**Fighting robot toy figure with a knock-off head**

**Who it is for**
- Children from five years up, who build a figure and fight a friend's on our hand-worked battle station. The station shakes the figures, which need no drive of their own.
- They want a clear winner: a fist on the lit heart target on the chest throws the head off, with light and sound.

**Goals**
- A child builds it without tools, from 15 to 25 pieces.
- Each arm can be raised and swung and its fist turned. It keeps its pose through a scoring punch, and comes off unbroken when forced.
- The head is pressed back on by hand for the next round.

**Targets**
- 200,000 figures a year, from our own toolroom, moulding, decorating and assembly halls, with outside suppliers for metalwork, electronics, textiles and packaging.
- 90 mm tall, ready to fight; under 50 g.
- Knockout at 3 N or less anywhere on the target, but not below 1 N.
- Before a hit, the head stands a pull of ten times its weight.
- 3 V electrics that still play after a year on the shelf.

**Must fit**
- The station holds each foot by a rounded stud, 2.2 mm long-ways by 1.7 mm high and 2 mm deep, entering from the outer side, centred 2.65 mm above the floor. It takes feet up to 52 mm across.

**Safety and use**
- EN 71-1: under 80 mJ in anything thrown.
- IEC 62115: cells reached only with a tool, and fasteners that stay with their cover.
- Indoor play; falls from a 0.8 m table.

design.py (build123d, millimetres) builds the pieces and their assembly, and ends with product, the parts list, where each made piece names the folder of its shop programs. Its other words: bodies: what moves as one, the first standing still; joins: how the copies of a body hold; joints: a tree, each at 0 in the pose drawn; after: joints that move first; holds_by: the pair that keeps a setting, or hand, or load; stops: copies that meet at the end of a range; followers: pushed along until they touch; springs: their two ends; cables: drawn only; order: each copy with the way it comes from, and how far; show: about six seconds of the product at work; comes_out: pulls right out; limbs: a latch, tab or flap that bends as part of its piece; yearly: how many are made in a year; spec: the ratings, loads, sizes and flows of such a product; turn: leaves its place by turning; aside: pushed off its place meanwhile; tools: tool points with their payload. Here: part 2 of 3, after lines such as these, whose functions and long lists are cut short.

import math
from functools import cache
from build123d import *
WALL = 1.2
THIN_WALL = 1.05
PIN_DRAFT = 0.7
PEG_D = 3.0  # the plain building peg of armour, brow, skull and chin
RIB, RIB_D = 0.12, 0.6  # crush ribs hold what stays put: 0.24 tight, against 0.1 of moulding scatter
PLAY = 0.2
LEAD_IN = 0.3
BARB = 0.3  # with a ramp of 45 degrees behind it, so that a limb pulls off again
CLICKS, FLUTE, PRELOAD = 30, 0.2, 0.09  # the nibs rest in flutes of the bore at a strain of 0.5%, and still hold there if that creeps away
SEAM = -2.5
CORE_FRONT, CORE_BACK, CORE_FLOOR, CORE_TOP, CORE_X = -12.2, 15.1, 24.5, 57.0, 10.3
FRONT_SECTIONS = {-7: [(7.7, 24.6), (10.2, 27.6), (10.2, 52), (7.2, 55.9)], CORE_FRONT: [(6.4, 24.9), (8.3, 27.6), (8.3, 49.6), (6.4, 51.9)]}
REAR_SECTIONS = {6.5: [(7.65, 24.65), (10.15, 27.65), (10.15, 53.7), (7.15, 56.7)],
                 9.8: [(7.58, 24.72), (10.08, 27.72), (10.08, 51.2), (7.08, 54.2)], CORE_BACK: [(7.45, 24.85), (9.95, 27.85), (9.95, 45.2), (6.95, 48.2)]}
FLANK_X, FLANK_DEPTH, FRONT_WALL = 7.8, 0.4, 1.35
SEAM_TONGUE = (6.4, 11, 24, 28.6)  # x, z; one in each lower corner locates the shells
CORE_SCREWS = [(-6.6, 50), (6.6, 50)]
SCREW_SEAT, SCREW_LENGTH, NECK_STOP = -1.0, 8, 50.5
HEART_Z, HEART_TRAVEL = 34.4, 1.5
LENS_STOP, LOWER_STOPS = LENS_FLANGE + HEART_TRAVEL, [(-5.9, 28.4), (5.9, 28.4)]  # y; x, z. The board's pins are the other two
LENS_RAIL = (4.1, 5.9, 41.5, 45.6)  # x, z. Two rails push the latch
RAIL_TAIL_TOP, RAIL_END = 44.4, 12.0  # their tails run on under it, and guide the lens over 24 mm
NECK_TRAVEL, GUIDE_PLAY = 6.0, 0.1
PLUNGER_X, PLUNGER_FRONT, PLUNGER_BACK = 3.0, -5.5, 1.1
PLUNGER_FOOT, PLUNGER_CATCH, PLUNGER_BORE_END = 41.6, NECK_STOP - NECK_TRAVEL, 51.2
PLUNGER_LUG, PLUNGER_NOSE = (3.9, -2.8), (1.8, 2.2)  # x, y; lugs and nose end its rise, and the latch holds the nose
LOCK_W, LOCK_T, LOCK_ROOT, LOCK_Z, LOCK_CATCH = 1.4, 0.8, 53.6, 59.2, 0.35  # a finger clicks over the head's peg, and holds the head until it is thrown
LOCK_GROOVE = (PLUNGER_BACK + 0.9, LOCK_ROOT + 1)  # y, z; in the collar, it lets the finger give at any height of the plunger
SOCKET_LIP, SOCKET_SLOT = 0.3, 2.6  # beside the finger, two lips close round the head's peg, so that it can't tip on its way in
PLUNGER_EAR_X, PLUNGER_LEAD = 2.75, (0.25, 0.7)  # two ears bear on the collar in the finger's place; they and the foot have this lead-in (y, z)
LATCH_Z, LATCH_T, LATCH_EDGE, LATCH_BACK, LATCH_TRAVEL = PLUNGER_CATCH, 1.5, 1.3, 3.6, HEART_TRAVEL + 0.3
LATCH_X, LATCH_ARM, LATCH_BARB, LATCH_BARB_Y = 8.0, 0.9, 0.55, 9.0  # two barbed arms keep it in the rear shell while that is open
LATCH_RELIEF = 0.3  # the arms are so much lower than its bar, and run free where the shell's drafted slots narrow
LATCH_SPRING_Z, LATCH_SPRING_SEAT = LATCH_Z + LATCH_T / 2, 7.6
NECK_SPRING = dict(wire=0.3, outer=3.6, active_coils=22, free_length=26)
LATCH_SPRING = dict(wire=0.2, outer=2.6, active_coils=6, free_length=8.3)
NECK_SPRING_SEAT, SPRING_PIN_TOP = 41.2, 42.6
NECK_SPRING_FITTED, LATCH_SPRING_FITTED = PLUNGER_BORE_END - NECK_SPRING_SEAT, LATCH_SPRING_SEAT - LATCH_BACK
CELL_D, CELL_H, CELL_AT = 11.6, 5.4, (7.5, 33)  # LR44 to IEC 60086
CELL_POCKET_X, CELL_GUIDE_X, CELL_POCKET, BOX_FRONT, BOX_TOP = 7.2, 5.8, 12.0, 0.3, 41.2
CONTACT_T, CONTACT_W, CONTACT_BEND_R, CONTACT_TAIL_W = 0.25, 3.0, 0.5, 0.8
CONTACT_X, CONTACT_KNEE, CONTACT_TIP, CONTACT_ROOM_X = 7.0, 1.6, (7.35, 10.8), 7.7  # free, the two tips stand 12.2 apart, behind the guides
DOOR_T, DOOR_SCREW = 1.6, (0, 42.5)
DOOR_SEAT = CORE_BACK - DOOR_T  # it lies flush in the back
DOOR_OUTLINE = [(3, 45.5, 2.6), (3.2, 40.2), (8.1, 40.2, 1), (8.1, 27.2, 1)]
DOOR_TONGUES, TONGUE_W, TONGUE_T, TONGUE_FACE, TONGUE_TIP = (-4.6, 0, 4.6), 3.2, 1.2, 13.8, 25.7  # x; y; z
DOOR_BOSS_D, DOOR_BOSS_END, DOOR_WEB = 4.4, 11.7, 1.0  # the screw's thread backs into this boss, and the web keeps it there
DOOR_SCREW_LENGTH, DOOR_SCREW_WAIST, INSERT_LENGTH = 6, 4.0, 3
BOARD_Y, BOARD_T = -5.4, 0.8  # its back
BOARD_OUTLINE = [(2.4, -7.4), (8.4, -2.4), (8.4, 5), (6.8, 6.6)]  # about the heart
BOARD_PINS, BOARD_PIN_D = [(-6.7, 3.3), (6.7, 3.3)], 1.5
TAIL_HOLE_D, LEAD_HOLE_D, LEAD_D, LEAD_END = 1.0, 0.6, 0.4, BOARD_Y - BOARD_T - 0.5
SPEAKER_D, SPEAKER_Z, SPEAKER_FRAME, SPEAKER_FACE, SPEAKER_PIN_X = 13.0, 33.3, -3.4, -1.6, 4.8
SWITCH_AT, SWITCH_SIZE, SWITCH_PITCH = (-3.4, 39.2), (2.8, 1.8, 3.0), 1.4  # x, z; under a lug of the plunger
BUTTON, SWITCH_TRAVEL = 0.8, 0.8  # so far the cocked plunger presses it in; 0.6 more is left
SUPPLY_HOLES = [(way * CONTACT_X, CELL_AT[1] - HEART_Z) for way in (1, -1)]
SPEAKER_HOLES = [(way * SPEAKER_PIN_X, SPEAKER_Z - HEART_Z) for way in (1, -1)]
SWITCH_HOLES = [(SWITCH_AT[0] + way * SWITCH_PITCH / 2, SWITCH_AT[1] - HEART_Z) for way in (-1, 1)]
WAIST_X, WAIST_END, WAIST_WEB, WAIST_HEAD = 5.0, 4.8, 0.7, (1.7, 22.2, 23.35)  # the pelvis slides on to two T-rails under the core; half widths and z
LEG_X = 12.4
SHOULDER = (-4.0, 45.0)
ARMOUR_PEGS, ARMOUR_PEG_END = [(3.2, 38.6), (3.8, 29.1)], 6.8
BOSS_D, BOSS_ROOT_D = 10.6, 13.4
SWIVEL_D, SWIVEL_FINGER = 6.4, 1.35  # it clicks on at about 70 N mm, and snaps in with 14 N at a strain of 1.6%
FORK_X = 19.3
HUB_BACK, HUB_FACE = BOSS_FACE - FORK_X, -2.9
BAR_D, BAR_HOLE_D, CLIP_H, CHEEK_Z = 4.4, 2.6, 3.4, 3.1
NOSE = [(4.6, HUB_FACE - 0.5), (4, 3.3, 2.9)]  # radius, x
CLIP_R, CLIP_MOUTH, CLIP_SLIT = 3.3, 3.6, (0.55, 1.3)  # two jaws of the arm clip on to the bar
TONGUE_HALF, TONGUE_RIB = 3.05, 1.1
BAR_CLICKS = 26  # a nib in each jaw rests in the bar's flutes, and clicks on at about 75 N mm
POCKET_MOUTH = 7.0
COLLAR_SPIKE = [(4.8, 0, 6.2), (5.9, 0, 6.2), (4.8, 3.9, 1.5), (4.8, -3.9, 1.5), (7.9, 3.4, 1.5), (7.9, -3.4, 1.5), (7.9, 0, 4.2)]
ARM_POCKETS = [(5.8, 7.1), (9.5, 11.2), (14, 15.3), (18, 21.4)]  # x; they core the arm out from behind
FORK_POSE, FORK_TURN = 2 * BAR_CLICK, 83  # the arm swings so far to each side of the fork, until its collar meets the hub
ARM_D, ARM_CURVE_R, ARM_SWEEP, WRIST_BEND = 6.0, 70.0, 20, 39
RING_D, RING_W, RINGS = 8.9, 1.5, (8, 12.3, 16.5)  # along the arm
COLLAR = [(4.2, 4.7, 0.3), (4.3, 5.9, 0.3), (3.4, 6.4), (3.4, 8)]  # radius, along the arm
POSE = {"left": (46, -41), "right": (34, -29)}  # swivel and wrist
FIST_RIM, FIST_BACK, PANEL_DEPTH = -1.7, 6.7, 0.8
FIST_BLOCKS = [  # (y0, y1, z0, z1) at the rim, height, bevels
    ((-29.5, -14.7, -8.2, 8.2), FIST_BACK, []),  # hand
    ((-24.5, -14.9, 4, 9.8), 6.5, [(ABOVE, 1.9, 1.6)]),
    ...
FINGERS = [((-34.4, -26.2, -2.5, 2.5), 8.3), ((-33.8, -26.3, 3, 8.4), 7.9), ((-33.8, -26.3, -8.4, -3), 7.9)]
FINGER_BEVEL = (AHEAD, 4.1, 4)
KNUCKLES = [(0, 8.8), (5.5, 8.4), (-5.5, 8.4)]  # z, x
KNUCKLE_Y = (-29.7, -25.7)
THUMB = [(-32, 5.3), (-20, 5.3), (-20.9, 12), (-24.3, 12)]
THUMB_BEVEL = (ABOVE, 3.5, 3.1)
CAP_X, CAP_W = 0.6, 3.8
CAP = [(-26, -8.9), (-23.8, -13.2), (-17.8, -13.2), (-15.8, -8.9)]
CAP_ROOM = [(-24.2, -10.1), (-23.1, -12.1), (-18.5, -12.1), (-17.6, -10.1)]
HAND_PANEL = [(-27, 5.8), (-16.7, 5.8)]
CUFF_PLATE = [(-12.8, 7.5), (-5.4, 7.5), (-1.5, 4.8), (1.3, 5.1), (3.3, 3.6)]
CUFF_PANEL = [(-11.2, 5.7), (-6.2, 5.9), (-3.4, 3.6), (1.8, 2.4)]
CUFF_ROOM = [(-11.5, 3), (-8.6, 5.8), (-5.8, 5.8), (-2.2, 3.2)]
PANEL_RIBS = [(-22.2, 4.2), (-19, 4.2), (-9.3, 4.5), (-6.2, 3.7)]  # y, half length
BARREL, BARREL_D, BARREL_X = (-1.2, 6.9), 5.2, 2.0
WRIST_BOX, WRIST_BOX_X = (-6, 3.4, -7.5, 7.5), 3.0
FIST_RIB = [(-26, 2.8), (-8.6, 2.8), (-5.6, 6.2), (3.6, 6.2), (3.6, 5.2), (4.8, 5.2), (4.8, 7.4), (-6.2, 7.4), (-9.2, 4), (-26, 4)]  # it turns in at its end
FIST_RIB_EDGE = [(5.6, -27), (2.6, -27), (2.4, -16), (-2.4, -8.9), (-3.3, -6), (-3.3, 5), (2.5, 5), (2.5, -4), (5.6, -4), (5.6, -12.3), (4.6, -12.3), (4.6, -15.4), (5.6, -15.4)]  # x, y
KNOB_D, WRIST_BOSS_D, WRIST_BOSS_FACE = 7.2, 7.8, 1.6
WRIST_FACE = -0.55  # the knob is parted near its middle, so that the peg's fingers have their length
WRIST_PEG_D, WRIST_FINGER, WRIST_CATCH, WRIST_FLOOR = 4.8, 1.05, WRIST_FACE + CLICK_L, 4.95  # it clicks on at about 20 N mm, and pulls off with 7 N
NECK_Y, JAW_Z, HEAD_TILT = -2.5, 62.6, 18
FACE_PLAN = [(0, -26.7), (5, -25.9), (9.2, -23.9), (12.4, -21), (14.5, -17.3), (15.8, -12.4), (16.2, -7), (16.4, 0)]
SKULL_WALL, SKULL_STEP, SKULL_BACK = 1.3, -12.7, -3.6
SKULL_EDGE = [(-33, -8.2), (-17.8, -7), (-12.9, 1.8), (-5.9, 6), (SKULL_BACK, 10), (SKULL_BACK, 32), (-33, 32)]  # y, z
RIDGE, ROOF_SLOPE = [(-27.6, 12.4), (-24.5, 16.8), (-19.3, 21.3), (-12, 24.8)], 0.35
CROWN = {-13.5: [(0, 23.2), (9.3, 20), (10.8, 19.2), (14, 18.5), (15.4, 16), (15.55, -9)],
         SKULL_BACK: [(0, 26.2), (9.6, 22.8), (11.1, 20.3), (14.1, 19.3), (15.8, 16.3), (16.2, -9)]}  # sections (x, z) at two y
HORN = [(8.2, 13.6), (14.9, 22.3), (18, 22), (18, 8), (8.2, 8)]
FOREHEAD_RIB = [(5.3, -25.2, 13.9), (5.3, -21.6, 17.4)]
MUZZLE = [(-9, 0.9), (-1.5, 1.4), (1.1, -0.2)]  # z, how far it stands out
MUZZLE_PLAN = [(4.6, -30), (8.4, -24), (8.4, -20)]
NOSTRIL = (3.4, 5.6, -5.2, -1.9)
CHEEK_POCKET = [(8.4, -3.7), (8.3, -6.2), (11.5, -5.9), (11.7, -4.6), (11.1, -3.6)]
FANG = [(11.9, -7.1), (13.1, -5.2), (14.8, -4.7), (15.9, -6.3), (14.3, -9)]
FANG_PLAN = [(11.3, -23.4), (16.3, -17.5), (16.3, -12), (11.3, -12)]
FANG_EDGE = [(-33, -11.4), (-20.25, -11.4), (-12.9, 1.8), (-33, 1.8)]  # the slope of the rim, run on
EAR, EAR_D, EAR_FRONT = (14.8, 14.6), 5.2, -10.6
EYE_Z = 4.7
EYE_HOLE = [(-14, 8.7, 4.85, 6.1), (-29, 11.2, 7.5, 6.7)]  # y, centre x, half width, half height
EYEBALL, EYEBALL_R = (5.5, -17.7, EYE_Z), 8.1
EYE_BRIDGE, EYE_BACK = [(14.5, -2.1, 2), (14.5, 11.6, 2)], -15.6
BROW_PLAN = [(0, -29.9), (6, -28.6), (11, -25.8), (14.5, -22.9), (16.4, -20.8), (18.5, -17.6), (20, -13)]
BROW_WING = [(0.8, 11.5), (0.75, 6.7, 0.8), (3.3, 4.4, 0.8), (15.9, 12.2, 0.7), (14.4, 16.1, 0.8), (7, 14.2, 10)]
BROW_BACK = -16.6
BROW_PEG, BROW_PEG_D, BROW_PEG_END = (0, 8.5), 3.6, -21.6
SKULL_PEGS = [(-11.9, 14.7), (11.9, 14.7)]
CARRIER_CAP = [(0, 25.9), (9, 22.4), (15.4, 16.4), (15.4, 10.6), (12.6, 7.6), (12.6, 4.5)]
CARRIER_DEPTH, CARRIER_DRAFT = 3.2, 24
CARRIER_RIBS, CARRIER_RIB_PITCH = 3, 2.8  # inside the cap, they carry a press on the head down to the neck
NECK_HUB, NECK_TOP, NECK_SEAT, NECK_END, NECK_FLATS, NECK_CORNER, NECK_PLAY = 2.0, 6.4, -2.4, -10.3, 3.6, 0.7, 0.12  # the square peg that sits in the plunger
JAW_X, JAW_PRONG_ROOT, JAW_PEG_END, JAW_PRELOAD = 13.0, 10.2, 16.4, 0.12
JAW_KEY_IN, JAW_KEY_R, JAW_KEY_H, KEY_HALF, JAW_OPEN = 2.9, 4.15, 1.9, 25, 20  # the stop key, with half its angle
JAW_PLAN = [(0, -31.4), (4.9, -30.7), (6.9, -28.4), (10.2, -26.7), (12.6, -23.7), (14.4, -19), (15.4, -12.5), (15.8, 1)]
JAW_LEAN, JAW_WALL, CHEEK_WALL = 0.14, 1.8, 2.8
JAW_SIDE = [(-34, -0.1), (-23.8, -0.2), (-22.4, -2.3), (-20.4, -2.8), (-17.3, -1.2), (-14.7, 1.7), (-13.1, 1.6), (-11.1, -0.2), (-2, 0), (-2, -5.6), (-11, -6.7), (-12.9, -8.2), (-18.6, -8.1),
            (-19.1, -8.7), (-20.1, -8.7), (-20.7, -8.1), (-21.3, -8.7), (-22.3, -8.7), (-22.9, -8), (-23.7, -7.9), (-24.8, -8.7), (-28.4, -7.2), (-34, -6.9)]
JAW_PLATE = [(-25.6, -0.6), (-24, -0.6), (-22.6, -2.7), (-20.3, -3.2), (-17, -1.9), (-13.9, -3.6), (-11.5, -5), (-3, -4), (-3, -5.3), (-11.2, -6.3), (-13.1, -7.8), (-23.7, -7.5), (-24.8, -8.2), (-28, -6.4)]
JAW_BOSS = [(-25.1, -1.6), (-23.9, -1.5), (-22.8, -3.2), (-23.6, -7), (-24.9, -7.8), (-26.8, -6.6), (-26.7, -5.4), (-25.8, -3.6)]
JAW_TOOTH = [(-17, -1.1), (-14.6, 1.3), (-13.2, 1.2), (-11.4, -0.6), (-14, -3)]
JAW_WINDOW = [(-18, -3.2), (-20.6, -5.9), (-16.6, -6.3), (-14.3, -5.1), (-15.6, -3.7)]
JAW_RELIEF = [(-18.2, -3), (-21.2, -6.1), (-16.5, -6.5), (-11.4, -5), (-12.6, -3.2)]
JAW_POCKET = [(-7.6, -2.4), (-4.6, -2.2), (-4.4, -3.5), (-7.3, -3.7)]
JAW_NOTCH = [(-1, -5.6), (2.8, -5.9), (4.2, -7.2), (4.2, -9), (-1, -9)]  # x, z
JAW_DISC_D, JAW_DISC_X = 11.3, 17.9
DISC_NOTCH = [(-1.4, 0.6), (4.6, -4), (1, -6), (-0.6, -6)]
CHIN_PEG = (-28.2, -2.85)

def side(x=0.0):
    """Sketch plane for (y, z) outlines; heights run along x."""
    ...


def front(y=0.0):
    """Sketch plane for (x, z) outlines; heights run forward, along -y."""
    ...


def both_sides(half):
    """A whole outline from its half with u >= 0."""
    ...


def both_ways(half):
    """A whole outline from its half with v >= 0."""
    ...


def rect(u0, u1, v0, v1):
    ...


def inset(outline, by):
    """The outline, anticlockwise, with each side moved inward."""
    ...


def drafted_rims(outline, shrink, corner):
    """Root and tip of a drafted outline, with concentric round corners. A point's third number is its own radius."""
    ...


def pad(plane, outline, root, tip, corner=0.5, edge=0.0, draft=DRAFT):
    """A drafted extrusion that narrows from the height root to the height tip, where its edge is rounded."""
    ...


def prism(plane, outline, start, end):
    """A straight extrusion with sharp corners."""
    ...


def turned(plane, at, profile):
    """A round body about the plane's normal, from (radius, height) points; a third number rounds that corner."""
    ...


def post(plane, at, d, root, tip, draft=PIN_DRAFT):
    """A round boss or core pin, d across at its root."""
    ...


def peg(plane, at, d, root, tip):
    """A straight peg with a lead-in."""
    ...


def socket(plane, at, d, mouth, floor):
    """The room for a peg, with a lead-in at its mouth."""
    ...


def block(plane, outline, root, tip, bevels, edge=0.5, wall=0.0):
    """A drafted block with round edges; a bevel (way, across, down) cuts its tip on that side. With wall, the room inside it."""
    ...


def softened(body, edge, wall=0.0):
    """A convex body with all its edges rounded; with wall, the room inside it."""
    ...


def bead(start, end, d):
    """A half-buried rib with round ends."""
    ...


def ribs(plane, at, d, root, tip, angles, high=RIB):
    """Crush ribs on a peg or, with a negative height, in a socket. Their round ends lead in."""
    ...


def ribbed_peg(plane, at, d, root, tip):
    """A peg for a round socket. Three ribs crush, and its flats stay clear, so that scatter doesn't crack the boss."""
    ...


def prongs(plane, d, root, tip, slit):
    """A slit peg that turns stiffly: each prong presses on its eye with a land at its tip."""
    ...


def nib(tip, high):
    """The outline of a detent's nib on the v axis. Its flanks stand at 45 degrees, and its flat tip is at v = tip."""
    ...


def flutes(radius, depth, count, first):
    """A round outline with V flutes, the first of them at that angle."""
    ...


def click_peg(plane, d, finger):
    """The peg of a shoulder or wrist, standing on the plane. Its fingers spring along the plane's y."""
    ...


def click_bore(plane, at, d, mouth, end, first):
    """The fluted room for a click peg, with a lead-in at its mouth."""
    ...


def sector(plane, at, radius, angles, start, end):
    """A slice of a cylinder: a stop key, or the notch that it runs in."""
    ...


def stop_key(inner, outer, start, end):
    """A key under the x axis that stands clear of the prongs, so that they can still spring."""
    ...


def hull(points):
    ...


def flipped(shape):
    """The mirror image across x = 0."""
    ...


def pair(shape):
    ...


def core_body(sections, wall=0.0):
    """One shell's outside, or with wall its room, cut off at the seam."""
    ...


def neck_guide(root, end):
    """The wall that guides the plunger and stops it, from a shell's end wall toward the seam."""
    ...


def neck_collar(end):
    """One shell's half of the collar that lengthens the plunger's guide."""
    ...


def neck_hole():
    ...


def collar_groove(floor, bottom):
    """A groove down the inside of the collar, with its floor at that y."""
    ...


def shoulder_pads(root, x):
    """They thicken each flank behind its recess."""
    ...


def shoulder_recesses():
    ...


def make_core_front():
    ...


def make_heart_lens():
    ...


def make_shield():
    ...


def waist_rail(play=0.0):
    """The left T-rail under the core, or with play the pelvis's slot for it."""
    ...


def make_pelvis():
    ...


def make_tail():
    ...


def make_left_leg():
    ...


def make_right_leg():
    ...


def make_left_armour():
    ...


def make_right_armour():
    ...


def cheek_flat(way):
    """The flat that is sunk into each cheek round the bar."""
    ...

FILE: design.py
def make_shoulder_fork():
    axial, slot = side(), CLIP_H / 2 + 0.06
    with BuildPart() as fork:
        add(turned(axial, (0, 0), [(SWIVEL_D / 2 + 0.4, HUB_BACK), (BOSS_D / 2 - 0.1, HUB_BACK + 0.06, 0.2), (BOSS_D / 2 - 0.2, HUB_FACE - 0.12, 0.4), (BAR_D / 2, HUB_FACE)]))
        add(turned(axial, (0, 0), NOSE))
        add([cheek_flat(way) for way in (1, -1)], mode=Mode.SUBTRACT)
        add([pad(front(), rect(-CLIP_R - 0.16, 6, -slot, slot), mouth, 0, 0.2, draft=0.6) for mouth in (6, -6)], mode=Mode.SUBTRACT)
        add(prism(Plane.XY, flutes(BAR_D / 2, -FLUTE, BAR_CLICKS, 90), -slot, slot))
        Cylinder(BAR_HOLE_D / 2, 2 * CHEEK_Z + 0.2, mode=Mode.SUBTRACT)
        add(click_peg(Plane((HUB_BACK, 0, 0), x_dir=(0, 1, 0), z_dir=(-1, 0, 0)), SWIVEL_D, SWIVEL_FINGER))
    return fork.part


def arm_station(along):
    """A frame on the arm's curved centre line, with x along it."""
    return Pos(0, -ARM_CURVE_R) * Rot(Z=-math.degrees(along / ARM_CURVE_R)) * Pos(0, ARM_CURVE_R)


def wrist_frame():
    return arm_station(math.radians(ARM_SWEEP) * ARM_CURVE_R) * Rot(Z=WRIST_BEND)


def arm_pockets():
    floors = [arm_station(x0).position.Y - 1.4 for x0, _ in ARM_POCKETS]
    return [pad(front(), rect(x0, x1, -1.1, 1.1), -POCKET_MOUTH, -floor, 0.3, draft=0.5) for (x0, x1), floor in zip(ARM_POCKETS, floors)]


def arm_clip():
    """The ribbed tongue: two long jaws with a nib each, and between them a stub that takes the punch."""
    low, root = PLAY / 2 - CLIP_H / 2, COLLAR[0][1]
    with BuildPart() as clip:
        with BuildSketch(Plane.XY.offset(low)):
            Circle(CLIP_R)
            Polygon(*rect(0, root + 0.5, -TONGUE_HALF, TONGUE_HALF), align=None)
        extrude(amount=CLIP_H - PLAY)
        add([bead((0, y, 0), (root + 0.5, y, 0), TONGUE_RIB) for y in (CLIP_R - TONGUE_RIB / 2 + 0.05, TONGUE_RIB / 2 - CLIP_R - 0.05)])
        with BuildSketch(Plane.XY.offset(low)):
            Circle(BAR_D / 2 + 0.05)
            mouth = [(0, CLIP_MOUTH / 2), (-1.4, CLIP_MOUTH / 2), (-1.9, 2.3), (-1.9, CLIP_R + 1), (-CLIP_R - 1, CLIP_R + 1)]
            Polygon(*inset(both_ways(mouth), 0), align=None)
            Polygon(*rect(0, root, *CLIP_SLIT), align=None)
            Polygon(*inset(nib(BAR_D / 2 - FLUTE - PRELOAD + 0.04, -0.45), 0), align=None, mode=Mode.SUBTRACT)
            split(bisect_by=Plane.ZX)
            mirror(about=Plane.ZX)
        extrude(amount=CLIP_H - PLAY, mode=Mode.SUBTRACT)
    return clip.part


def make_arm():
    wrist = Plane(wrist_frame() * side().location)
    with BuildPart() as arm:
        with BuildSketch(Plane(arm_station(6) * side().location)):
            Circle(ARM_D / 2)
        revolve(axis=Axis((0, -ARM_CURVE_R, 0), (0, 0, -1)), revolution_arc=ARM_SWEEP - math.degrees(6 / ARM_CURVE_R))
        add(Solid.make_sphere(KNOB_D / 2, wrist))
        split(bisect_by=wrist.offset(WRIST_FACE), keep=Keep.BOTTOM)
        add(click_peg(wrist.offset(WRIST_FACE), WRIST_PEG_D, WRIST_FINGER))  # its blade stands edgewise to the fist's long lever
        for along in RINGS:
            r, half = RING_D / 2, RING_W / 2
            add(turned(Plane(arm_station(along) * side().location), (0, 0), [(2, -half - 0.1), (r, -half, 0.7), (r, half, 0.7), (2, half + 0.1)]))
        add(turned(side(), (0, 0), COLLAR))
        spike = softened(hull(COLLAR_SPIKE), 0.4)
        add([spike, spike.mirror(Plane.XY)])
        add(arm_clip())
        add(arm_pockets(), mode=Mode.SUBTRACT)
    return arm.part


def limb(hand):
    """Where that side's fork, arm and fist stand. The right fork and arm are the left ones, turned over."""
    swivel, wrist = POSE[hand]
    over = Rot(Y=180) if hand == "right" else Rot()
    way = -1 if hand == "right" else 1
    fork = Pos(way * FORK_X, *SHOULDER) * Rot(X=swivel) * over
    arm = fork * Rot(Z=-FORK_POSE)
    return fork, arm, arm * wrist_frame() * over * Rot(X=wrist)


def fist_blocks(wall=0.0):
    """Hand, fingers, thumb and cuff, or with wall the room in each."""
    root = FIST_RIM - 2 * wall
    blocks = [block(side(), rect(*spans), root, top, bevels, 0.5, wall) for spans, top, bevels in FIST_BLOCKS]
    blocks += [block(side(), rect(*spans), root, top, [FINGER_BEVEL], 0.9, wall) for spans, top in FINGERS]
    return [*blocks, block(side(), THUMB, root, FIST_BACK - 0.3, [THUMB_BEVEL], 0.7, wall)]


def wrist_catch(mouth=4.0):
    """The slot behind the wrist's socket, in which the peg's barb catches."""
    half = WRIST_PEG_D / 2 + BARB + GUIDE_PLAY
    return pad(side(), rect(-half, mouth + 3, -half, half), WRIST_CATCH, WRIST_FLOOR, half - 0.1, draft=0)

@cache
def make_left_fist():
    wall, floor, r = side(), FIST_BACK - PANEL_DEPTH, BARREL_D / 2
    with BuildPart() as fist:
        add(fist_blocks())
        add(pad(wall, rect(*WRIST_BOX), FIST_RIM - 1, WRIST_BOX_X, 0.5, 0.4, PIN_DRAFT))
        add(pad(wall, both_ways(CUFF_PLATE), WRIST_BOX_X - 0.5, FIST_BACK, 0.5, 0.4, 2))
        add(pad(wall, CAP, CAP_X, CAP_W, 1.2, 1, 4))
        for z in (BARREL[1], -BARREL[1]):
            add(turned(wall, (BARREL[0], z), [(r + 0.1, BARREL_X), (r, FIST_BACK - 0.3, 0.3), (r - 0.7, FIST_BACK - 0.3, 0.2), (r - 0.9, floor - 0.1)]))
        for panel in (HAND_PANEL, CUFF_PANEL):
            add(pad(wall, both_ways(panel), FIST_BACK + 0.05, floor, 0.4, draft=25), mode=Mode.SUBTRACT)
        add([pad(wall, rect(*KNUCKLE_Y, z - 2.1, z + 2.1), floor - 0.3, x, 0.8, 0.6, 3) for z, x in KNUCKLES])
        add([bead((floor - 0.1, y, -z), (floor - 0.1, y, z), 1.3) for y, z in PANEL_RIBS])
        split(bisect_by=side(FIST_RIM))
        add([room.split(side(floor - THIN_WALL), Keep.BOTTOM) for room in fist_blocks(THIN_WALL)], mode=Mode.SUBTRACT)
        add(pad(wall, rect(-8, 5, -6.5, 6.5), FIST_RIM - 1, WRIST_BOX_X - 1.1, draft=PIN_DRAFT), mode=Mode.SUBTRACT)
        add(pad(wall, both_ways(CUFF_ROOM), FIST_RIM - 1, floor - THIN_WALL - 0.1, 0.2, draft=PIN_DRAFT), mode=Mode.SUBTRACT)
        add(pad(wall, CAP_ROOM, CAP_X, CAP_W - 1.2, 0.3), mode=Mode.SUBTRACT)
        rib = pad(wall, FIST_RIB, 5.7, -3.4, 0.2, draft=0.5) & prism(Plane.XY, FIST_RIB_EDGE, 0, 10)
        add([rib, rib.solid().mirror(Plane.XY)])
        add(turned(wall, (0, 0), [(WRIST_BOSS_D / 2 + 0.05, floor - 0.5), (WRIST_BOSS_D / 2, WRIST_BOSS_FACE, 0.2), (KNOB_D / 2, WRIST_BOSS_FACE), (KNOB_D / 2 - 0.05, WRIST_FACE)]))
        add([click_bore(wall, (0, 0), WRIST_PEG_D, WRIST_FACE, WRIST_CATCH, 90 - POSE["left"][1]), wrist_catch()], mode=Mode.SUBTRACT)
    return fist.part


def make_right_fist():
    return flipped(make_left_fist())


def plan_face(half, by, z):
    """A curved front, moved inward by so much and closed at the back."""
    points = inset(both_sides(half), by)
    start = next(k for k, p in enumerate(points) if p[0] < 0 < points[k - 1][0] and p[1] > half[1][1])
    curve = Edge.make_spline([Vector(x, y, z) for x, y in points[start:] + points[:start]])
    return Face(Wire([curve, Edge.make_line(curve @ 1, curve @ 0)]))


@cache
def mask(by=0.0):
    """The upright prism of the face, moved inward by so much."""
    return Solid.extrude(plan_face(FACE_PLAN, by, -12), (0, 0, 44))


def roof(by=0.0):
    """The gable of the forehead."""
    curve = Edge.make_spline([Vector(0, y + 0.7 * by, z - 0.9 * by) for y, z in RIDGE])
    first, last = curve @ 0, curve @ 1
    rim = Wire([curve, *Wire.make_polygon([last, (0, 1, last.Z + 6), (0, 1, -12), (0, first.Y, -12), first], close=False).edges()])
    half = Solid.extrude(Face(rim), (20, 0, -20 * ROOF_SLOPE))
    return half.fuse(flipped(half))


def crown(by=0.0, start=None, end=None):
    """The rear of the skull, run on to other y where asked."""
    (y0, first), (y1, last) = CROWN.items()
    rims = []
    for y in (start or y0, end or y1):
        share = (y - y0) / (y1 - y0)
        half = [(a[0] + share * (b[0] - a[0]), a[1] + share * (b[1] - a[1])) for a, b in zip(first, last)]
        rims.append(Wire.make_polygon([(x, y, z) for x, z in inset(both_sides(half), by)]))
    return Solid.make_loft(rims, ruled=True)


def eye_hole(less=0.0):
    rims = [Plane((x, y, EYE_Z), (0, 0, 1), (0, -1, 0)) * Wire(Edge.make_ellipse(high - less, wide - less)) for y, x, wide, high in EYE_HOLE]
    return Solid.make_loft(rims, ruled=True)


@cache
def skull_outside():
    ahead = prism(Plane.XY, both_sides([(0, SKULL_STEP + 0.5), (20, SKULL_STEP - 0.2), (20, -35)]), -12, 32)
    with BuildPart() as skull:
        add(roof())
        add(pair(pad(front(), HORN, -SKULL_STEP - 1, 28, 0.5, draft=3)))
        add(mask(), mode=Mode.INTERSECT)
        fillet([e for e in skull.faces().sort_by_distance((0, FACE_PLAN[0][1], 0))[0].edges() if e.center().Z > 14 and e.center().Y < SKULL_STEP], 0.35)
        add(ahead, mode=Mode.INTERSECT)
        rear = crown()
        add(rear.fillet(0.8, [e for e in rear.edges() if SKULL_STEP < e.center().Y < SKULL_BACK - 1 and e.center().Z > 0]))
        muzzle = Solid.make_loft([plan_face(FACE_PLAN, -out, z).outer_wire() for z, out in MUZZLE], ruled=True)
        muzzle = (muzzle & prism(Plane.XY, both_sides(MUZZLE_PLAN), -10, 2)).solid()
        add(muzzle.fillet(0.6, [e for e in muzzle.edges() if e.center().Y < -25.5 and MUZZLE[0][0] + 1 < e.center().Z < 1]))
        add(pair(bead(*FOREHEAD_RIB, 1.2)))
        add(pair(turned(front(), EAR, [(EAR_D / 2 + 0.1, 0), (EAR_D / 2, -EAR_FRONT, 0.3)]).solid()))
        add(prism(side(), SKULL_EDGE, -20, 20), mode=Mode.INTERSECT)
        fang = hull([(x, y, z) for y, by in ((-13, -0.1), (-24, 0.06)) for x, z in inset(FANG, by)]) & prism(Plane.XY, FANG_PLAN, -10, 0)
        add(pair((softened(fang.solid(), 0.25) & prism(side(), FANG_EDGE, 0, 20)).solid()))
        add(pair((pad(front(), CHEEK_POCKET, 28, 20, 0.4, draft=0.5) - mask(0.5)).solid()), mode=Mode.SUBTRACT)
        add(pair(eye_hole()), mode=Mode.SUBTRACT)
        fillet([e for e in skull.edges(Select.LAST) if not mask(0.2).is_inside(e.center())], 0.3)
        add(pair(pad(front(), rect(*NOSTRIL), 29, 23, 0.2, draft=1)), mode=Mode.SUBTRACT)
        add(post(front(), BROW_PEG, BROW_PEG_D, 28, 24.5, 0), mode=Mode.SUBTRACT)
    return skull.part


@cache
def skull_room():
    with BuildPart() as room:
        add(mask(SKULL_WALL))
        add(roof(SKULL_WALL), mode=Mode.INTERSECT)
        add(crown(SKULL_WALL, -28, -2).fuse(Solid.make_box(28, 26, 10, Plane((-14, -28, -14)))), mode=Mode.INTERSECT)
        add([post(front(), at, PEG_D + 2.8, 26, -SKULL_BACK) for at in SKULL_PEGS], mode=Mode.SUBTRACT)
        x, z = SKULL_PEGS[1]
        add(pair(pad(front(), rect(x - 1, 18, z - 1, 22), 26, -SKULL_BACK, 0.2, draft=PIN_DRAFT)), mode=Mode.SUBTRACT)
        add([socket(front(), at, PEG_D, -SKULL_BACK, 6.9) for at in SKULL_PEGS])
        add([post(front(), at, PEG_D, 6.9, 14, 2) for at in SKULL_PEGS])
    return room.part


def make_skull():
    with BuildPart() as skull:
        add(skull_outside())
        add(skull_room(), mode=Mode.SUBTRACT)
    return skull.part


@cache
def brow_outside():
    ahead = Solid.extrude(plan_face(BROW_PLAN, 0, 0), (0, 0, 20))
    with BuildPart() as brow:
        wing = (ahead & pad(front(), inset(BROW_WING, -0.55), -BROW_BACK, 31, 0.7, draft=2.5)).solid()
        face = wing.faces().filter_by(GeomType.EXTRUSION).sort_by(SortBy.AREA)[-1]
        add(pair(wing.fillet(0.55, face.edges())))
        add(pad(front(), rect(-2.3, 2.3, 5.7, 11.9), 21, 28.6, draft=4))
    return brow.part


@cache
def brow_room():
    ahead = Solid.extrude(plan_face(BROW_PLAN, WALL, 0), (0, 0, 20))
    pocket = (ahead & pad(front(), inset([(4.6, 12.4), (4.6, 6.4), (14.4, 12.8), (13.6, 15), (7.2, 13.1)], 0), 15, 31, 0.3, draft=1)).solid()
    with BuildPart() as room:
        add(mask())
        add(pair(pocket))
        add(pair(Solid.make_sphere(EYEBALL_R + PLAY, Plane(EYEBALL, x_dir=(0, 1, 0))).split(front(BROW_BACK - 1.5))))
        add(ribbed_peg(front(), BROW_PEG, BROW_PEG_D, 27, -FACE_PLAN[0][1] - SKULL_WALL + 0.1), mode=Mode.SUBTRACT)  # its thick step holds in the skull, its end in the eyes
        add(ribbed_peg(front(), BROW_PEG, PEG_D, 25.8, -BROW_PEG_END), mode=Mode.SUBTRACT)
    return room.part


def make_brow():
    with BuildPart() as brow:
        add(brow_outside())
        add(brow_room(), mode=Mode.SUBTRACT)
    return brow.part


@cache
def eyes_outside():
    with BuildPart() as eyes:
        add(mask(SKULL_WALL + 0.05))
        add(pad(front(), both_sides(EYE_BRIDGE), -EYE_BACK, 28, draft=1), mode=Mode.INTERSECT)
        ball = Solid.make_sphere(EYEBALL_R, Plane(EYEBALL, x_dir=(-1, 0, 0))) & eye_hole(0.12).split(front(EYE_BACK))
        add(pair(ball.solid()))
    return eyes.part


@cache
def eyes_room():
    with BuildPart() as room:
        add(mask(SKULL_WALL + 1.15))
        ball = Solid.make_sphere(EYEBALL_R - 1.1, Plane(EYEBALL, x_dir=(-1, 0, 0))) & eye_hole(1.1)
        add(pair(ball.solid()))
        add(post(front(), BROW_PEG, PEG_D + 2.3, 25, -BROW_PEG_END), mode=Mode.SUBTRACT)
        add(post(front(), BROW_PEG, PEG_D, -BROW_PEG_END - 0.5, 26, 0))
    return room.part


def make_eyes():
    with BuildPart() as eyes:
        add(eyes_outside())
        add(eyes_room(), mode=Mode.SUBTRACT)
    return eyes.part


def neck_plane():
    """Level with the floor, in the tilted frame of the head."""
    return Plane.XY.rotated((HEAD_TILT, 0, 0))


def make_head_carrier():
    cap, neck, floor = both_sides(CARRIER_CAP), neck_plane(), -SKULL_BACK - CARRIER_DEPTH + WALL
    with BuildPart() as carrier:
        add(pad(front(), cap, -SKULL_BACK, -SKULL_BACK - CARRIER_DEPTH, 0.9, 0.8, CARRIER_DRAFT))
        pocket = pad(front(), inset(cap, 1.4), -SKULL_BACK, floor, 0.3, draft=CARRIER_DRAFT)
        rib = pad(front(), rect(-WALL / 2, WALL / 2, 0, 30), floor, -SKULL_BACK, 0.2, draft=0.55)
        add(pocket.cut(*(place * rib for place in GridLocations(CARRIER_RIB_PITCH, 0, CARRIER_RIBS, 1))).solids(), mode=Mode.SUBTRACT)
        for at in SKULL_PEGS:
            add(post(front(), at, PEG_D + 1.4, 1.2, -SKULL_BACK))
            add(ribbed_peg(front(), at, PEG_D, -SKULL_BACK - 0.3, 7.1))
        upright = Plane((0, 0, 0), (1, 0, 0), -neck.y_dir)
        add(pad(upright, rect(-3.4, 3.4, NECK_SEAT, NECK_TOP), NECK_HUB, -NECK_HUB, 0.3, 0.2, 0.6))
        half = NECK_FLATS / 2
        add(pad(neck, rect(-half, half, -half, half), NECK_SEAT + 0.3, NECK_END, NECK_CORNER, 0.4, 0.55))
        lock, crest = LOCK_Z - JAW_Z + SOCKET_LIP - GUIDE_PLAY, half + SOCKET_LIP + LOCK_CATCH
        ridge = [(half - 0.2, lock + 0.2), (crest, lock + half - crest), (crest, lock + half - crest - 0.2), (half - 0.2, LOCK_ROOT - JAW_Z)]
        add(prism(Plane(neck.location * side().location), ridge, -LOCK_W / 2 - 0.2, LOCK_W / 2 + 0.2))  # the plunger's finger hooks over this ridge
        bar = turned(side(), (0, 0), [(2, 3), (2, 6), (3.3, 6.2, 0.3), (3.3, 7.2, 0.3), (2, 7.4), (2, 8.8), (3.3, 9, 0.3), (3.3, JAW_X - 0.1), (PEG_D / 2, JAW_X)])
        add(pair(bar.solid()))
        add(pair(stop_key(1, JAW_KEY_R, JAW_X - 1.5, JAW_X - 0.2)) + pair(stop_key(JAW_KEY_IN, JAW_KEY_R, JAW_X - 0.5, JAW_X + JAW_KEY_H)))
        add(pad(side(), rect(-2.5, 2.5, -3.35, 3.35), JAW_PRONG_ROOT - 1, JAW_X - 0.1, 0.4, draft=0))
        add(prism(side(), rect(-4, 4, -2.25, 2.25), JAW_PRONG_ROOT, JAW_X), mode=Mode.SUBTRACT)
        add(prongs(side(), PEG_D, JAW_PRONG_ROOT, JAW_PEG_END, 0.8))  # the left peg brakes the jaw, at a strain of 0.7%; the right one runs free
        add(peg(side(), (0, 0), PEG_D - PLAY, -JAW_X, -JAW_PEG_END))
    return carrier.part


@cache
def jaw_prism(by=0.0):
    """All that lies inside the jaw's faceted outside, moved inward by so much."""
    plan = inset(both_sides([*JAW_PLAN, (JAW_PLAN[-1][0], 12)]), by)
    floor = Pos(0, -JAW_LEAN * 11.4, -12) * Face(drafted_rims(plan, 0, 1)[0])
    return Solid.extrude(floor, (0, JAW_LEAN * 20, 20))


def jaw_room():
    """The wall grows from the chin to the cheeks, where the window weakens it."""
    behind_window = pad(side(), JAW_RELIEF, 8, 17, 0.4, draft=1) & jaw_prism(JAW_WALL)
    return Pos(JAW_WALL - CHEEK_WALL) * jaw_prism(JAW_WALL) + [behind_window, post(side(), (0, 0), JAW_DISC_D + 1, JAW_X - 3, JAW_X, 0)]


@cache
def jaw_half():
    wall, r = side(), JAW_DISC_D / 2
    with BuildPart() as jaw:
        add(pad(wall, JAW_SIDE, 0, 17, 0.25, draft=0.6) & jaw_prism())
        outer = [f for f in jaw.faces() if jaw_prism().shell().distance_to(f.position_at(0.5, 0.5)) < 0.001]
        fillet([e for e in jaw.edges() if e.center().X > 0.1 and sum(e in f.edges() for f in outer) == 1], 0.2)
        add(pad(wall, JAW_PLATE, 8, 17, 0.3, draft=1) & jaw_prism(-0.25))
        add(pad(wall, JAW_BOSS, 8, 17, 0.4, draft=1) & jaw_prism(-0.45))
        add(pad(wall, JAW_TOOTH, 14.2, 16.4, 0.3, 0.2, 8))
        add(jaw_room(), mode=Mode.SUBTRACT)
        add(turned(wall, (0, 0), [(r, JAW_X), (r - 0.1, JAW_DISC_X - 2.1, 0.6), (4, JAW_DISC_X, 0.3)]))
        add(turned(wall, (0, 0), [(r - 1.2, JAW_X), (r - 1.3, JAW_DISC_X - 2.6), (3.5, JAW_DISC_X - 1.4)]), mode=Mode.SUBTRACT)
        add(post(wall, (0, 0), 5.4, JAW_DISC_X - 1, JAW_X))
        shut, wide = 270 - HEAD_TILT + KEY_HALF, 270 - HEAD_TILT - KEY_HALF - JAW_OPEN
        add([sector(wall, (0, 0), r - 0.7, angles, JAW_X, JAW_DISC_X - 1.3) for angles in ((shut, shut + 25), (wide - 25, wide))])  # the jaw's stops
        add(socket(wall, (0, 0), PEG_D, JAW_X, JAW_PEG_END + 0.1), mode=Mode.SUBTRACT)
        add(prism(wall, DISC_NOTCH, JAW_DISC_X - 0.5, JAW_DISC_X + 1), mode=Mode.SUBTRACT)
        add(pad(wall, JAW_WINDOW, 17, 10, 0.3, draft=1), mode=Mode.SUBTRACT)
        add(pad(wall, JAW_POCKET, 16, 15.1, 0.2, draft=10), mode=Mode.SUBTRACT)
        add(prism(front(), JAW_NOTCH, 26, 35), mode=Mode.SUBTRACT)
        add(post(wall, CHIN_PEG, PEG_D + 2.2, 10, 0) & jaw_prism(0.5))
        add(prism(Plane.XY, [(-0.3, -30.3), (0.4, -32), (-0.3, -32)], -9, 1).transform_geometry(Matrix([[1, 0, 0, 0], [0, 1, JAW_LEAN, 0], [0, 0, 1, 0]])), mode=Mode.SUBTRACT)
    return jaw.part


def make_left_jaw():
    with BuildPart() as jaw:
        add(jaw_half())
        add(ribbed_peg(side(), CHIN_PEG, PEG_D, 0.3, -2.8))
    return jaw.part


def make_right_jaw():
    with BuildPart() as jaw:
        add(flipped(jaw_half()))
        add(socket(side(), CHIN_PEG, PEG_D, 0, -3), mode=Mode.SUBTRACT)
    return jaw.part


def contact_path():
    """The corners (x, y) of the left contact's middle plane: tail, knee on the pocket's wall, crest on the cell, lead-in."""
    return [Vector(CONTACT_X, LEAD_END), Vector(CONTACT_X, CONTACT_KNEE), Vector(CELL_H + CONTACT_T / 2 - 0.02, CELL_AT[0]), Vector(CONTACT_TIP)]


def cell_pocket():
    """The cells' room. Two ribs at each end guide them between the contacts, and pads back the armour's sockets."""
    face, (y, z), half = front(), CELL_AT, CELL_POCKET / 2 + 0.1
    band, floor = CONTACT_W / 2 + PLAY, half - y - 0.2
    with BuildPart() as pocket:
        add(pad(face, rect(-CELL_POCKET_X, CELL_POCKET_X, z - half, z + half), -DOOR_SEAT, -ARMOUR_PEGS[1][0] - PEG_D, 0.5, draft=0.5))
        add(pair(pad(face, rect(CELL_GUIDE_X, CORE_X, z - band - 1.2, z + band + 1.2), floor, -DOOR_SEAT, 0.2, draft=0.5)), mode=Mode.SUBTRACT)
        add(pad(face, rect(-CELL_GUIDE_X - 0.05, CELL_GUIDE_X + 0.05, z - half, z + half), -DOOR_SEAT, floor, 0.5, draft=0.5))
        add(pad(face, rect(-CONTACT_ROOM_X, CONTACT_ROOM_X, z - band - 0.1, z + band + 0.1), -DOOR_SEAT, floor, 0.2, draft=0.5))
    return pocket.part


def tongue_slots():
    """The slots behind the back's lower rim, which take the door's tongues."""
    half = TONGUE_W / 2 + GUIDE_PLAY
    return [prism(Plane.XY, rect(x - half, x + half, TONGUE_FACE - TONGUE_T - 0.4, TONGUE_FACE + GUIDE_PLAY), CORE_FLOOR - 1, CELL_AT[1] - CELL_POCKET / 2 + 0.2) for x in DOOR_TONGUES]


def latch_windows():
    y0 = LATCH_BARB_Y - PLAY
    return pair(prism(side(), rect(y0, y0 + 4, LATCH_Z - 0.05, LATCH_Z + LATCH_T + 0.15), LATCH_X, CORE_X + 1).solid())

@cache
def make_core_rear():
    face, skin, back = front(), core_body(REAR_SECTIONS, 0.6), -CORE_BACK
    over_latch, rail, nose = LATCH_Z + LATCH_T + 0.1, LENS_RAIL[1], PLUNGER_NOSE[0] + PLAY
    with BuildPart() as shell:
        add([core_body(REAR_SECTIONS), neck_collar(LOCK_GROOVE[0] + 0.9)])
        add(core_body(REAR_SECTIONS, WALL), mode=Mode.SUBTRACT)
        inside = [pad(face, rect(-11, 11, 24, BOX_TOP + 0.13), back, -BOX_FRONT, draft=0.5), neck_guide(CORE_BACK, SEAM), *shoulder_pads(CORE_BACK, LATCH_X + GUIDE_PLAY)]
        inside += [post(face, at, 6.3, back, -SEAM, 0.5) for at in CORE_SCREWS]
        inside += pair(pad(face, rect(rail, 11, LATCH_Z - 1.2, LATCH_Z + 0.02), back, -SEAM, 0.2, draft=0.5))  # the latch runs on these, and the lens's rails between them
        inside += pair(pad(face, rect(3.9, 11, over_latch - 0.1, 49), back, -SEAM, 0.2, draft=0.5))  # and under these
        inside += pair(pad(face, rect(nose - 0.1, 4.3, over_latch - 0.1, NECK_STOP + 0.5), back, -PLUNGER_BACK - GUIDE_PLAY, 0.2, draft=0.5))  # the plunger's rear rails
        inside += pair(pad(face, rect(3.2, rail + 0.6, RAIL_TAIL_TOP - 0.13, over_latch + 0.5), back, -LATCH_BACK - LATCH_TRAVEL, 0.2, draft=0.55))  # the latch's stops, under which the rails' tails run
        inside += [post(face, DOOR_SCREW, 8.1, back, 0.9 - DOOR_BOSS_END), post(face, DOOR_SCREW, 5.6, back, -LATCH_SPRING_SEAT)]
        inside += [pad(face, rect(-2.2, 2.2, DOOR_SCREW[1], LATCH_SPRING_Z + 1.6), back, -LATCH_SPRING_SEAT, 0.2, draft=0.5)]
        inside += [pad(face, rect(-1.5, 1.5, BOX_TOP - 0.5, SPRING_PIN_TOP + 0.15), back, -PLUNGER_BACK - GUIDE_PLAY, 0.1, draft=0.5)]  # it backs the plunger's foot
        inside += pair(pad(face, rect(*SEAM_TONGUE), -BOX_FRONT, -SEAM, draft=0.55))
        add([feature & skin for feature in inside])
        tongue = pad(face, inset(rect(*SEAM_TONGUE), 0.1), -SEAM, 1.5 - SEAM, draft=3) & core_body(FRONT_SECTIONS, FRONT_WALL + 0.05)
        add(pair(tongue.solid()))
        add(pair(pad(face, rect(PLUNGER_X, PLUNGER_LUG[0] + 0.25, NECK_STOP, NECK_STOP + 1.2), -SEAM, -PLUNGER_FRONT - 0.1, 0.2, draft=0.5)))  # the risen plunger rests under these, square to its spring
        add(peg(face, (0, LATCH_SPRING_Z), LATCH_SPRING["outer"] - 0.7, -LATCH_SPRING_SEAT, 1 - LATCH_SPRING_SEAT))
        seat = NECK_SPRING["outer"] / 2
        for half, end in ((PLUNGER_X, SPEAKER_FRAME), (seat + 0.05, NECK_Y - seat)):
            add(pad(face, rect(-half, half, NECK_SPRING_SEAT - 1.15, NECK_SPRING_SEAT + 0.02), -BOX_FRONT, -end, 0.2, draft=0.5))
        add(peg(Plane.XY, (0, NECK_Y), NECK_SPRING["outer"] - 0.9, NECK_SPRING_SEAT - 0.5, SPRING_PIN_TOP))
        for x, z in BOARD_PINS:
            add(post(face, (x, HEART_Z + z), 2.4, -BOX_FRONT, -BOARD_Y))
            add(ribbed_peg(face, (x, HEART_Z + z), BOARD_PIN_D, -BOARD_Y - 0.3, -LENS_STOP))
        add([post(face, at, 2, -BOX_FRONT, -LENS_STOP) for at in LOWER_STOPS])
        add(pair(waist_rail()))
        add([rib for way in (1, -1) for rib in ribs(face, (way * WAIST_X, WAIST_HEAD[1]), 0, -SEAM - RIB_D / 2, -SEAM - 3, (270,), RIB + 0.07)])
        add(pad(face, inset(both_sides(DOOR_OUTLINE), -PLAY), back, -DOOR_SEAT, 0.5), mode=Mode.SUBTRACT)
        add([cell_pocket(), *tongue_slots(), *latch_windows()], mode=Mode.SUBTRACT)
        band = CONTACT_W / 2 + 0.15
        add(pair(prism(face, rect(CELL_H - 0.8, CONTACT_X + CONTACT_T / 2, CELL_AT[1] - band, CELL_AT[1] + band), -2, -BOX_FRONT)), mode=Mode.SUBTRACT)
        for at in CORE_SCREWS:
            add(post(face, at, 4.4, back, -SCREW_SEAT, 0.5), mode=Mode.SUBTRACT)
            add(post(face, at, 2.2, -SCREW_SEAT, -SEAM, 0), mode=Mode.SUBTRACT)
        wide, floor = DOOR_BOSS_D / 2 + LEAD_IN, INSERT_LENGTH + PLAY - DOOR_BOSS_END
        add(turned(face, DOOR_SCREW, [(wide + 0.05, -DOOR_SEAT), (wide, -DOOR_BOSS_END), (1.5, -DOOR_BOSS_END), (1.5, floor)]), mode=Mode.SUBTRACT)
        add([s for at in ARMOUR_PEGS for s in pair(socket(side(), at, PEG_D, CORE_X, ARMOUR_PEG_END - 0.1).solid())], mode=Mode.SUBTRACT)
        add([neck_hole(), collar_groove(*LOCK_GROOVE), *shoulder_recesses()], mode=Mode.SUBTRACT)
    return shell.part


def make_cell_door():
    face, edge, inner = front(), DOOR_OUTLINE[-1][1], TONGUE_FACE - TONGUE_T
    tongue = [(DOOR_SEAT + 0.1, edge + 2.2), (inner, edge + 1.3), (inner, TONGUE_TIP + LEAD_IN), (inner + LEAD_IN, TONGUE_TIP), (TONGUE_FACE, TONGUE_TIP),
              (TONGUE_FACE, edge - 0.2), (TONGUE_FACE + 0.25, edge + 0.05)]
    web = CORE_BACK - DOOR_WEB
    with BuildPart() as door:
        add(pad(face, both_sides(DOOR_OUTLINE), -DOOR_SEAT, -CORE_BACK, 0.5, 0.3))
        add([prism(side(), tongue, x - TONGUE_W / 2, x + TONGUE_W / 2) for x in DOOR_TONGUES])
        add(post(face, DOOR_SCREW, DOOR_BOSS_D, -DOOR_SEAT, -DOOR_BOSS_END, 1))
        add(turned(face, DOOR_SCREW, [(1.15, -DOOR_BOSS_END), (1.12, -web), (0.8, -web), (0.8, -CORE_BACK)]), mode=Mode.SUBTRACT)
    return door.part


def make_latch():
    top, beside, inner = LATCH_Z + LATCH_T, LENS_RAIL[1] + PLAY, LATCH_X - LATCH_ARM
    barb = [(LATCH_X, LATCH_BARB_Y, 0.05), (LATCH_X + LATCH_BARB, LATCH_BARB_Y, 0.05), (LATCH_X + LATCH_BARB, LATCH_BARB_Y + 0.3, 0.1), (LATCH_X - 0.1, LATCH_BARB_Y + 1.6), (inner, LATCH_BARB_Y + 1.6)]
    plan = [(beside, LATCH_EDGE), (beside, SEAM + PLAY), (LATCH_X, SEAM + PLAY), *barb, (inner, LATCH_BACK)]
    relief = [(LATCH_BACK, top), (LATCH_BACK + 1, top - LATCH_RELIEF), (CORE_BACK, top - LATCH_RELIEF), (CORE_BACK, top)]
    with BuildPart() as latch:
        add(pad(Plane.XY, both_sides(plan), LATCH_Z, top, 0.2, draft=0.6))
        add(prism(side(), relief, -CORE_X, CORE_X), mode=Mode.SUBTRACT)
        add(pad(Plane.XY, rect(-0.7, 0.7, LATCH_BACK - 0.5, LATCH_BACK + 1), LATCH_Z, top, 0.3, draft=1))
        half = PLUNGER_NOSE[0] + 0.4
        add(prism(side(), [(LATCH_EDGE, top - 1), (LATCH_EDGE + 1, top), (LATCH_EDGE - 0.5, top), (LATCH_EDGE - 0.5, top - 1)], -half, half), mode=Mode.SUBTRACT)  # the ramp that the plunger pushes aside
    return latch.part


def lock_hook():
    """The underside of the finger's tooth, from its tip to the finger. The ears follow it, so that the mould reaches under the tooth."""
    tip, inner = NECK_Y + NECK_FLATS / 2 + SOCKET_LIP, PLUNGER_BACK - LOCK_T
    return [(tip, LOCK_Z), (inner, LOCK_Z + tip - inner)]


def plunger_rooms():
    """The spring's bore, the head's socket, and the slot between its lips and ears."""
    level, half, top = Plane.XY.shift_origin((0, NECK_Y, 0)), (NECK_FLATS + NECK_PLAY) / 2, JAW_Z + NECK_SEAT
    (tooth, _), (_, ear_z) = hook = lock_hook()
    bore = post(level, (0, 0), NECK_SPRING["outer"] + 0.45, PLUNGER_FOOT, PLUNGER_BORE_END, 0.55)
    slot = [(NECK_Y, LOCK_ROOT + 0.3), (tooth, LOCK_ROOT + 0.3), *hook, (PLUNGER_BACK, ear_z), (PLUNGER_BACK, top), (NECK_Y, top)]
    return [bore, pad(level, rect(-half, half, -half, half), top, JAW_Z + NECK_END - 0.1, NECK_CORNER, draft=0.55), prism(side(), slot, -SOCKET_SLOT / 2, SOCKET_SLOT / 2)]


def make_neck_plunger():
    top, (lug_x, lug_y), (nose_x, nose_y), (lead_y, lead_z) = JAW_Z + NECK_SEAT, PLUNGER_LUG, PLUNGER_NOSE, PLUNGER_LEAD
    (tooth, _), (inner, ear_z) = hook = lock_hook()
    stem = [(PLUNGER_FRONT, PLUNGER_FOOT), (PLUNGER_BACK - lead_y, PLUNGER_FOOT), (PLUNGER_BACK, PLUNGER_FOOT + lead_z), (PLUNGER_BACK, LOCK_ROOT), (tooth, LOCK_ROOT), (tooth, top), (PLUNGER_FRONT, top)]
    ears = [(tooth - 0.4, LOCK_Z), *hook, (PLUNGER_BACK - lead_y, ear_z), (PLUNGER_BACK, ear_z + lead_z), (PLUNGER_BACK, top), (tooth - 0.4, top)]
    finger = [(PLUNGER_BACK, LOCK_ROOT - 1), (PLUNGER_BACK, top - 0.7), (PLUNGER_BACK - LEAD_IN, top - 0.1), (tooth + 0.5, top - 0.1), (tooth, top - 0.7), *hook,
              (inner, LOCK_ROOT + 0.3), (inner - 0.3, LOCK_ROOT), (inner - 0.3, LOCK_ROOT - 1)]
    nose = [(PLUNGER_BACK - 0.1, PLUNGER_CATCH), (nose_y, PLUNGER_CATCH), (nose_y, PLUNGER_CATCH - 0.6), (PLUNGER_BACK - 0.1, PLUNGER_CATCH - 1.8)]
    with BuildPart() as plunger:
        add(pair(pad(side(), stem, 0, PLUNGER_X, 0.3, 0.25, 0.55)))
        add(pair(pad(side(), rect(PLUNGER_FRONT + 0.1, lug_y, PLUNGER_FOOT, PLUNGER_CATCH), PLUNGER_X - 0.5, lug_x, 0.2, draft=0.55)))
        add([prism(side(), nose, -nose_x, nose_x), prism(side(), ears, -PLUNGER_EAR_X, PLUNGER_EAR_X)])
        add(plunger_rooms(), mode=Mode.SUBTRACT)
        add(prism(side(), finger, -LOCK_W / 2, LOCK_W / 2))
    return plunger.part


def coil(spring, length):
    with BuildPart() as tube:
        with BuildSketch():
            Circle(spring["outer"] / 2)
            Circle(spring["outer"] / 2 - spring["wire"], mode=Mode.SUBTRACT)
        extrude(amount=length)
    return tube.part


def make_neck_spring():
    return coil(NECK_SPRING, NECK_SPRING_FITTED)


def make_latch_spring():
    return coil(LATCH_SPRING, LATCH_SPRING_FITTED)


def make_cell_contact():
    with BuildPart() as contact:
        with BuildSketch(Plane.XY.offset(-CONTACT_W / 2)):
            with BuildLine():
                FilletPolyline(*contact_path(), radius=CONTACT_BEND_R + CONTACT_T / 2)
            trace(line_width=CONTACT_T)
        extrude(amount=CONTACT_W, dir=(0, 0, 1))
        add([prism(side(), rect(LEAD_END - 1, BOARD_Y, way * CONTACT_TAIL_W / 2, way * CONTACT_W), 0, CORE_X) for way in (1, -1)], mode=Mode.SUBTRACT)
    return contact.part


def make_board():
    with BuildPart() as board:
        with BuildSketch():
            Polygon(*inset(both_sides(BOARD_OUTLINE), 0), align=None)
            for holes, d in ((BOARD_PINS, BOARD_PIN_D), (SUPPLY_HOLES, TAIL_HOLE_D), (SPEAKER_HOLES + SWITCH_HOLES, LEAD_HOLE_D)):
                with Locations(*holes):
                    Circle(d / 2, mode=Mode.SUBTRACT)
        extrude(amount=BOARD_T)
    return board.part


def make_cell():
    """Its can, the plus pole, stands on z = 0."""
    return turned(Plane.XY, (0, 0), [(CELL_D / 2, 0, 0.3), (CELL_D / 2, CELL_H - 0.5, 0.4), (4.4, CELL_H - 0.5), (4.3, CELL_H)])


def make_speaker():
    """Its magnet stands on the board, and its cone faces the cell pocket's wall."""
    face, r = front(), SPEAKER_D / 2
    with BuildPart() as speaker:
        add(turned(face, (0, SPEAKER_Z), [(4, -BOARD_Y), (4, -SPEAKER_FRAME), (r, -SPEAKER_FRAME), (r, -SPEAKER_FACE), (r - 0.7, -SPEAKER_FACE), (2, 0.7 - SPEAKER_FACE)]))
        add([post(face, (x, HEART_Z + z), LEAD_D, -SPEAKER_FRAME, -LEAD_END, 0) for x, z in SPEAKER_HOLES])
    return speaker.part


def switch_stem(play, bottom):
    half, (x, y) = (BUTTON + play) / 2, (SWITCH_AT[0], BOARD_Y + SWITCH_SIZE[1] / 2)
    return prism(Plane.XY, rect(x - half, x + half, y - half, y + half), bottom, PLUNGER_FOOT)


def make_switch():
    (x, z), (wide, deep, high) = SWITCH_AT, SWITCH_SIZE
    with BuildPart() as switch:
        add(prism(front(), rect(x - wide / 2, x + wide / 2, z - high / 2, z + high / 2), -BOARD_Y - deep, -BOARD_Y))
        add(switch_stem(0.06, z - 1), mode=Mode.SUBTRACT)
        add([post(front(), (u, HEART_Z + v), LEAD_D, -BOARD_Y, -LEAD_END, 0) for u, v in SWITCH_HOLES])
    return switch.part


def make_switch_button():
    return switch_stem(0, SWITCH_AT[1] - 0.3)


def pan_screw(head_d, head_h, d, length, point):
    with BuildPart() as screw:
        add(turned(Plane.XY, (0, 0), [(point[0], -length), (d / 2, point[1] - length), (d / 2, 0), (head_d / 2, 0), (head_d / 2, head_h, 0.7)]))
        with BuildSketch(Plane.XY.offset(head_h)):
            Rectangle(2, 0.45)
            Rectangle(0.45, 2)
        extrude(amount=-0.9, mode=Mode.SUBTRACT)
    return screw.part


def make_shell_screw():
    return pan_screw(3.8, 1.66, 2, SCREW_LENGTH, (0.2, 1.6))


def make_door_screw():
    """A captive screw: its waist turns freely in the door."""
    with BuildPart() as screw:
        add(pan_screw(4, 1.6, 2, DOOR_SCREW_LENGTH, (0.75, 0.24)))
        with BuildSketch():
            Circle(1.1)
            Circle(0.7, mode=Mode.SUBTRACT)
        extrude(amount=-DOOR_SCREW_WAIST, mode=Mode.SUBTRACT)
    return screw.part


def make_door_insert():
    with BuildPart() as insert:
        with BuildSketch():
            Circle(1.5)
            Circle(1, mode=Mode.SUBTRACT)
        extrude(amount=-INSERT_LENGTH)
    return insert.part


if __name__ == "__main__":
    neck = Pos(0, NECK_Y, JAW_Z)
    head = neck * Rot(X=-HEAD_TILT)
    fork, arm, contact, cell, screw = make_shoulder_fork(), make_arm(), make_cell_contact(), make_cell(), make_shell_screw()
    (left_fork, left_arm, left_fist), (right_fork, right_arm, right_fist) = limb("left"), limb("right")
    rearward = Rot(X=-90)
    assembly = Compound(children=[
        Pos() * make_core_rear(),  # Core rear-1
        Pos() * make_core_front(),  # Core front-1
        *[Pos(x, SCREW_SEAT, z) * rearward * screw for x, z in CORE_SCREWS],  # Shell screw
        Pos(DOOR_SCREW[0], DOOR_BOSS_END, DOOR_SCREW[1]) * rearward * make_door_insert(),  # Door insert-1
        Pos() * make_cell_door(),  # Cell door-1
        Pos(DOOR_SCREW[0], CORE_BACK, DOOR_SCREW[1]) * rearward * make_door_screw(),  # Door screw-1
        *[Pos(x, *CELL_AT) * Rot(Y=-90) * cell for x in (CELL_H, 0)],  # Cell
        *[Pos(0, 0, CELL_AT[1]) * Rot(Y=turn) * contact for turn in (0, 180)],  # Cell contact
        Pos() * make_speaker(),  # Speaker-1
        Pos(0, BOARD_Y, HEART_Z) * Rot(X=90) * make_board(),  # Board-1
        Pos() * make_switch(),  # Switch-1
        Pos() * make_switch_button(),  # Switch button-1
        Pos() * make_latch(),  # Latch-1
        Pos(0, LATCH_BACK, LATCH_SPRING_Z) * rearward * make_latch_spring(),  # Latch spring-1
        Pos() * make_neck_plunger(),  # Neck plunger-1
        Pos(0, NECK_Y, NECK_SPRING_SEAT) * make_neck_spring(),  # Neck spring-1
        Pos() * make_heart_lens(),  # Heart lens-1
        Pos() * make_shield(),  # Shield-1
        Pos() * make_pelvis(),  # Pelvis-1
        Pos() * make_tail(),  # Tail-1
        Pos(LEG_X) * make_left_leg(),  # Left leg-1
        Pos(-LEG_X) * make_right_leg(),  # Right leg-1
        Pos() * make_left_armour(),  # Left armour-1
        Pos() * make_right_armour(),  # Right armour-1
        left_fork * fork,  # Shoulder fork-1
        right_fork * fork,  # Shoulder fork-2
        left_arm * arm,  # Arm-1
        right_arm * arm,  # Arm-2
        left_fist * make_left_fist(),  # Left fist-1
        right_fist * make_right_fist(),  # Right fist-1
        head * make_head_carrier(),  # Head carrier-1
        head * make_skull(),  # Skull-1
        head * make_brow(),  # Brow-1
        head * make_eyes(),  # Eyes-1
        neck * make_left_jaw(),  # Left jaw-1
        neck * make_right_jaw(),  # Right jaw-1
    ])


def made(name, material, finish, **more):
    return {name: {"folder": name.lower().replace(" ", "_"), "material": material, "finish": finish, **more}}
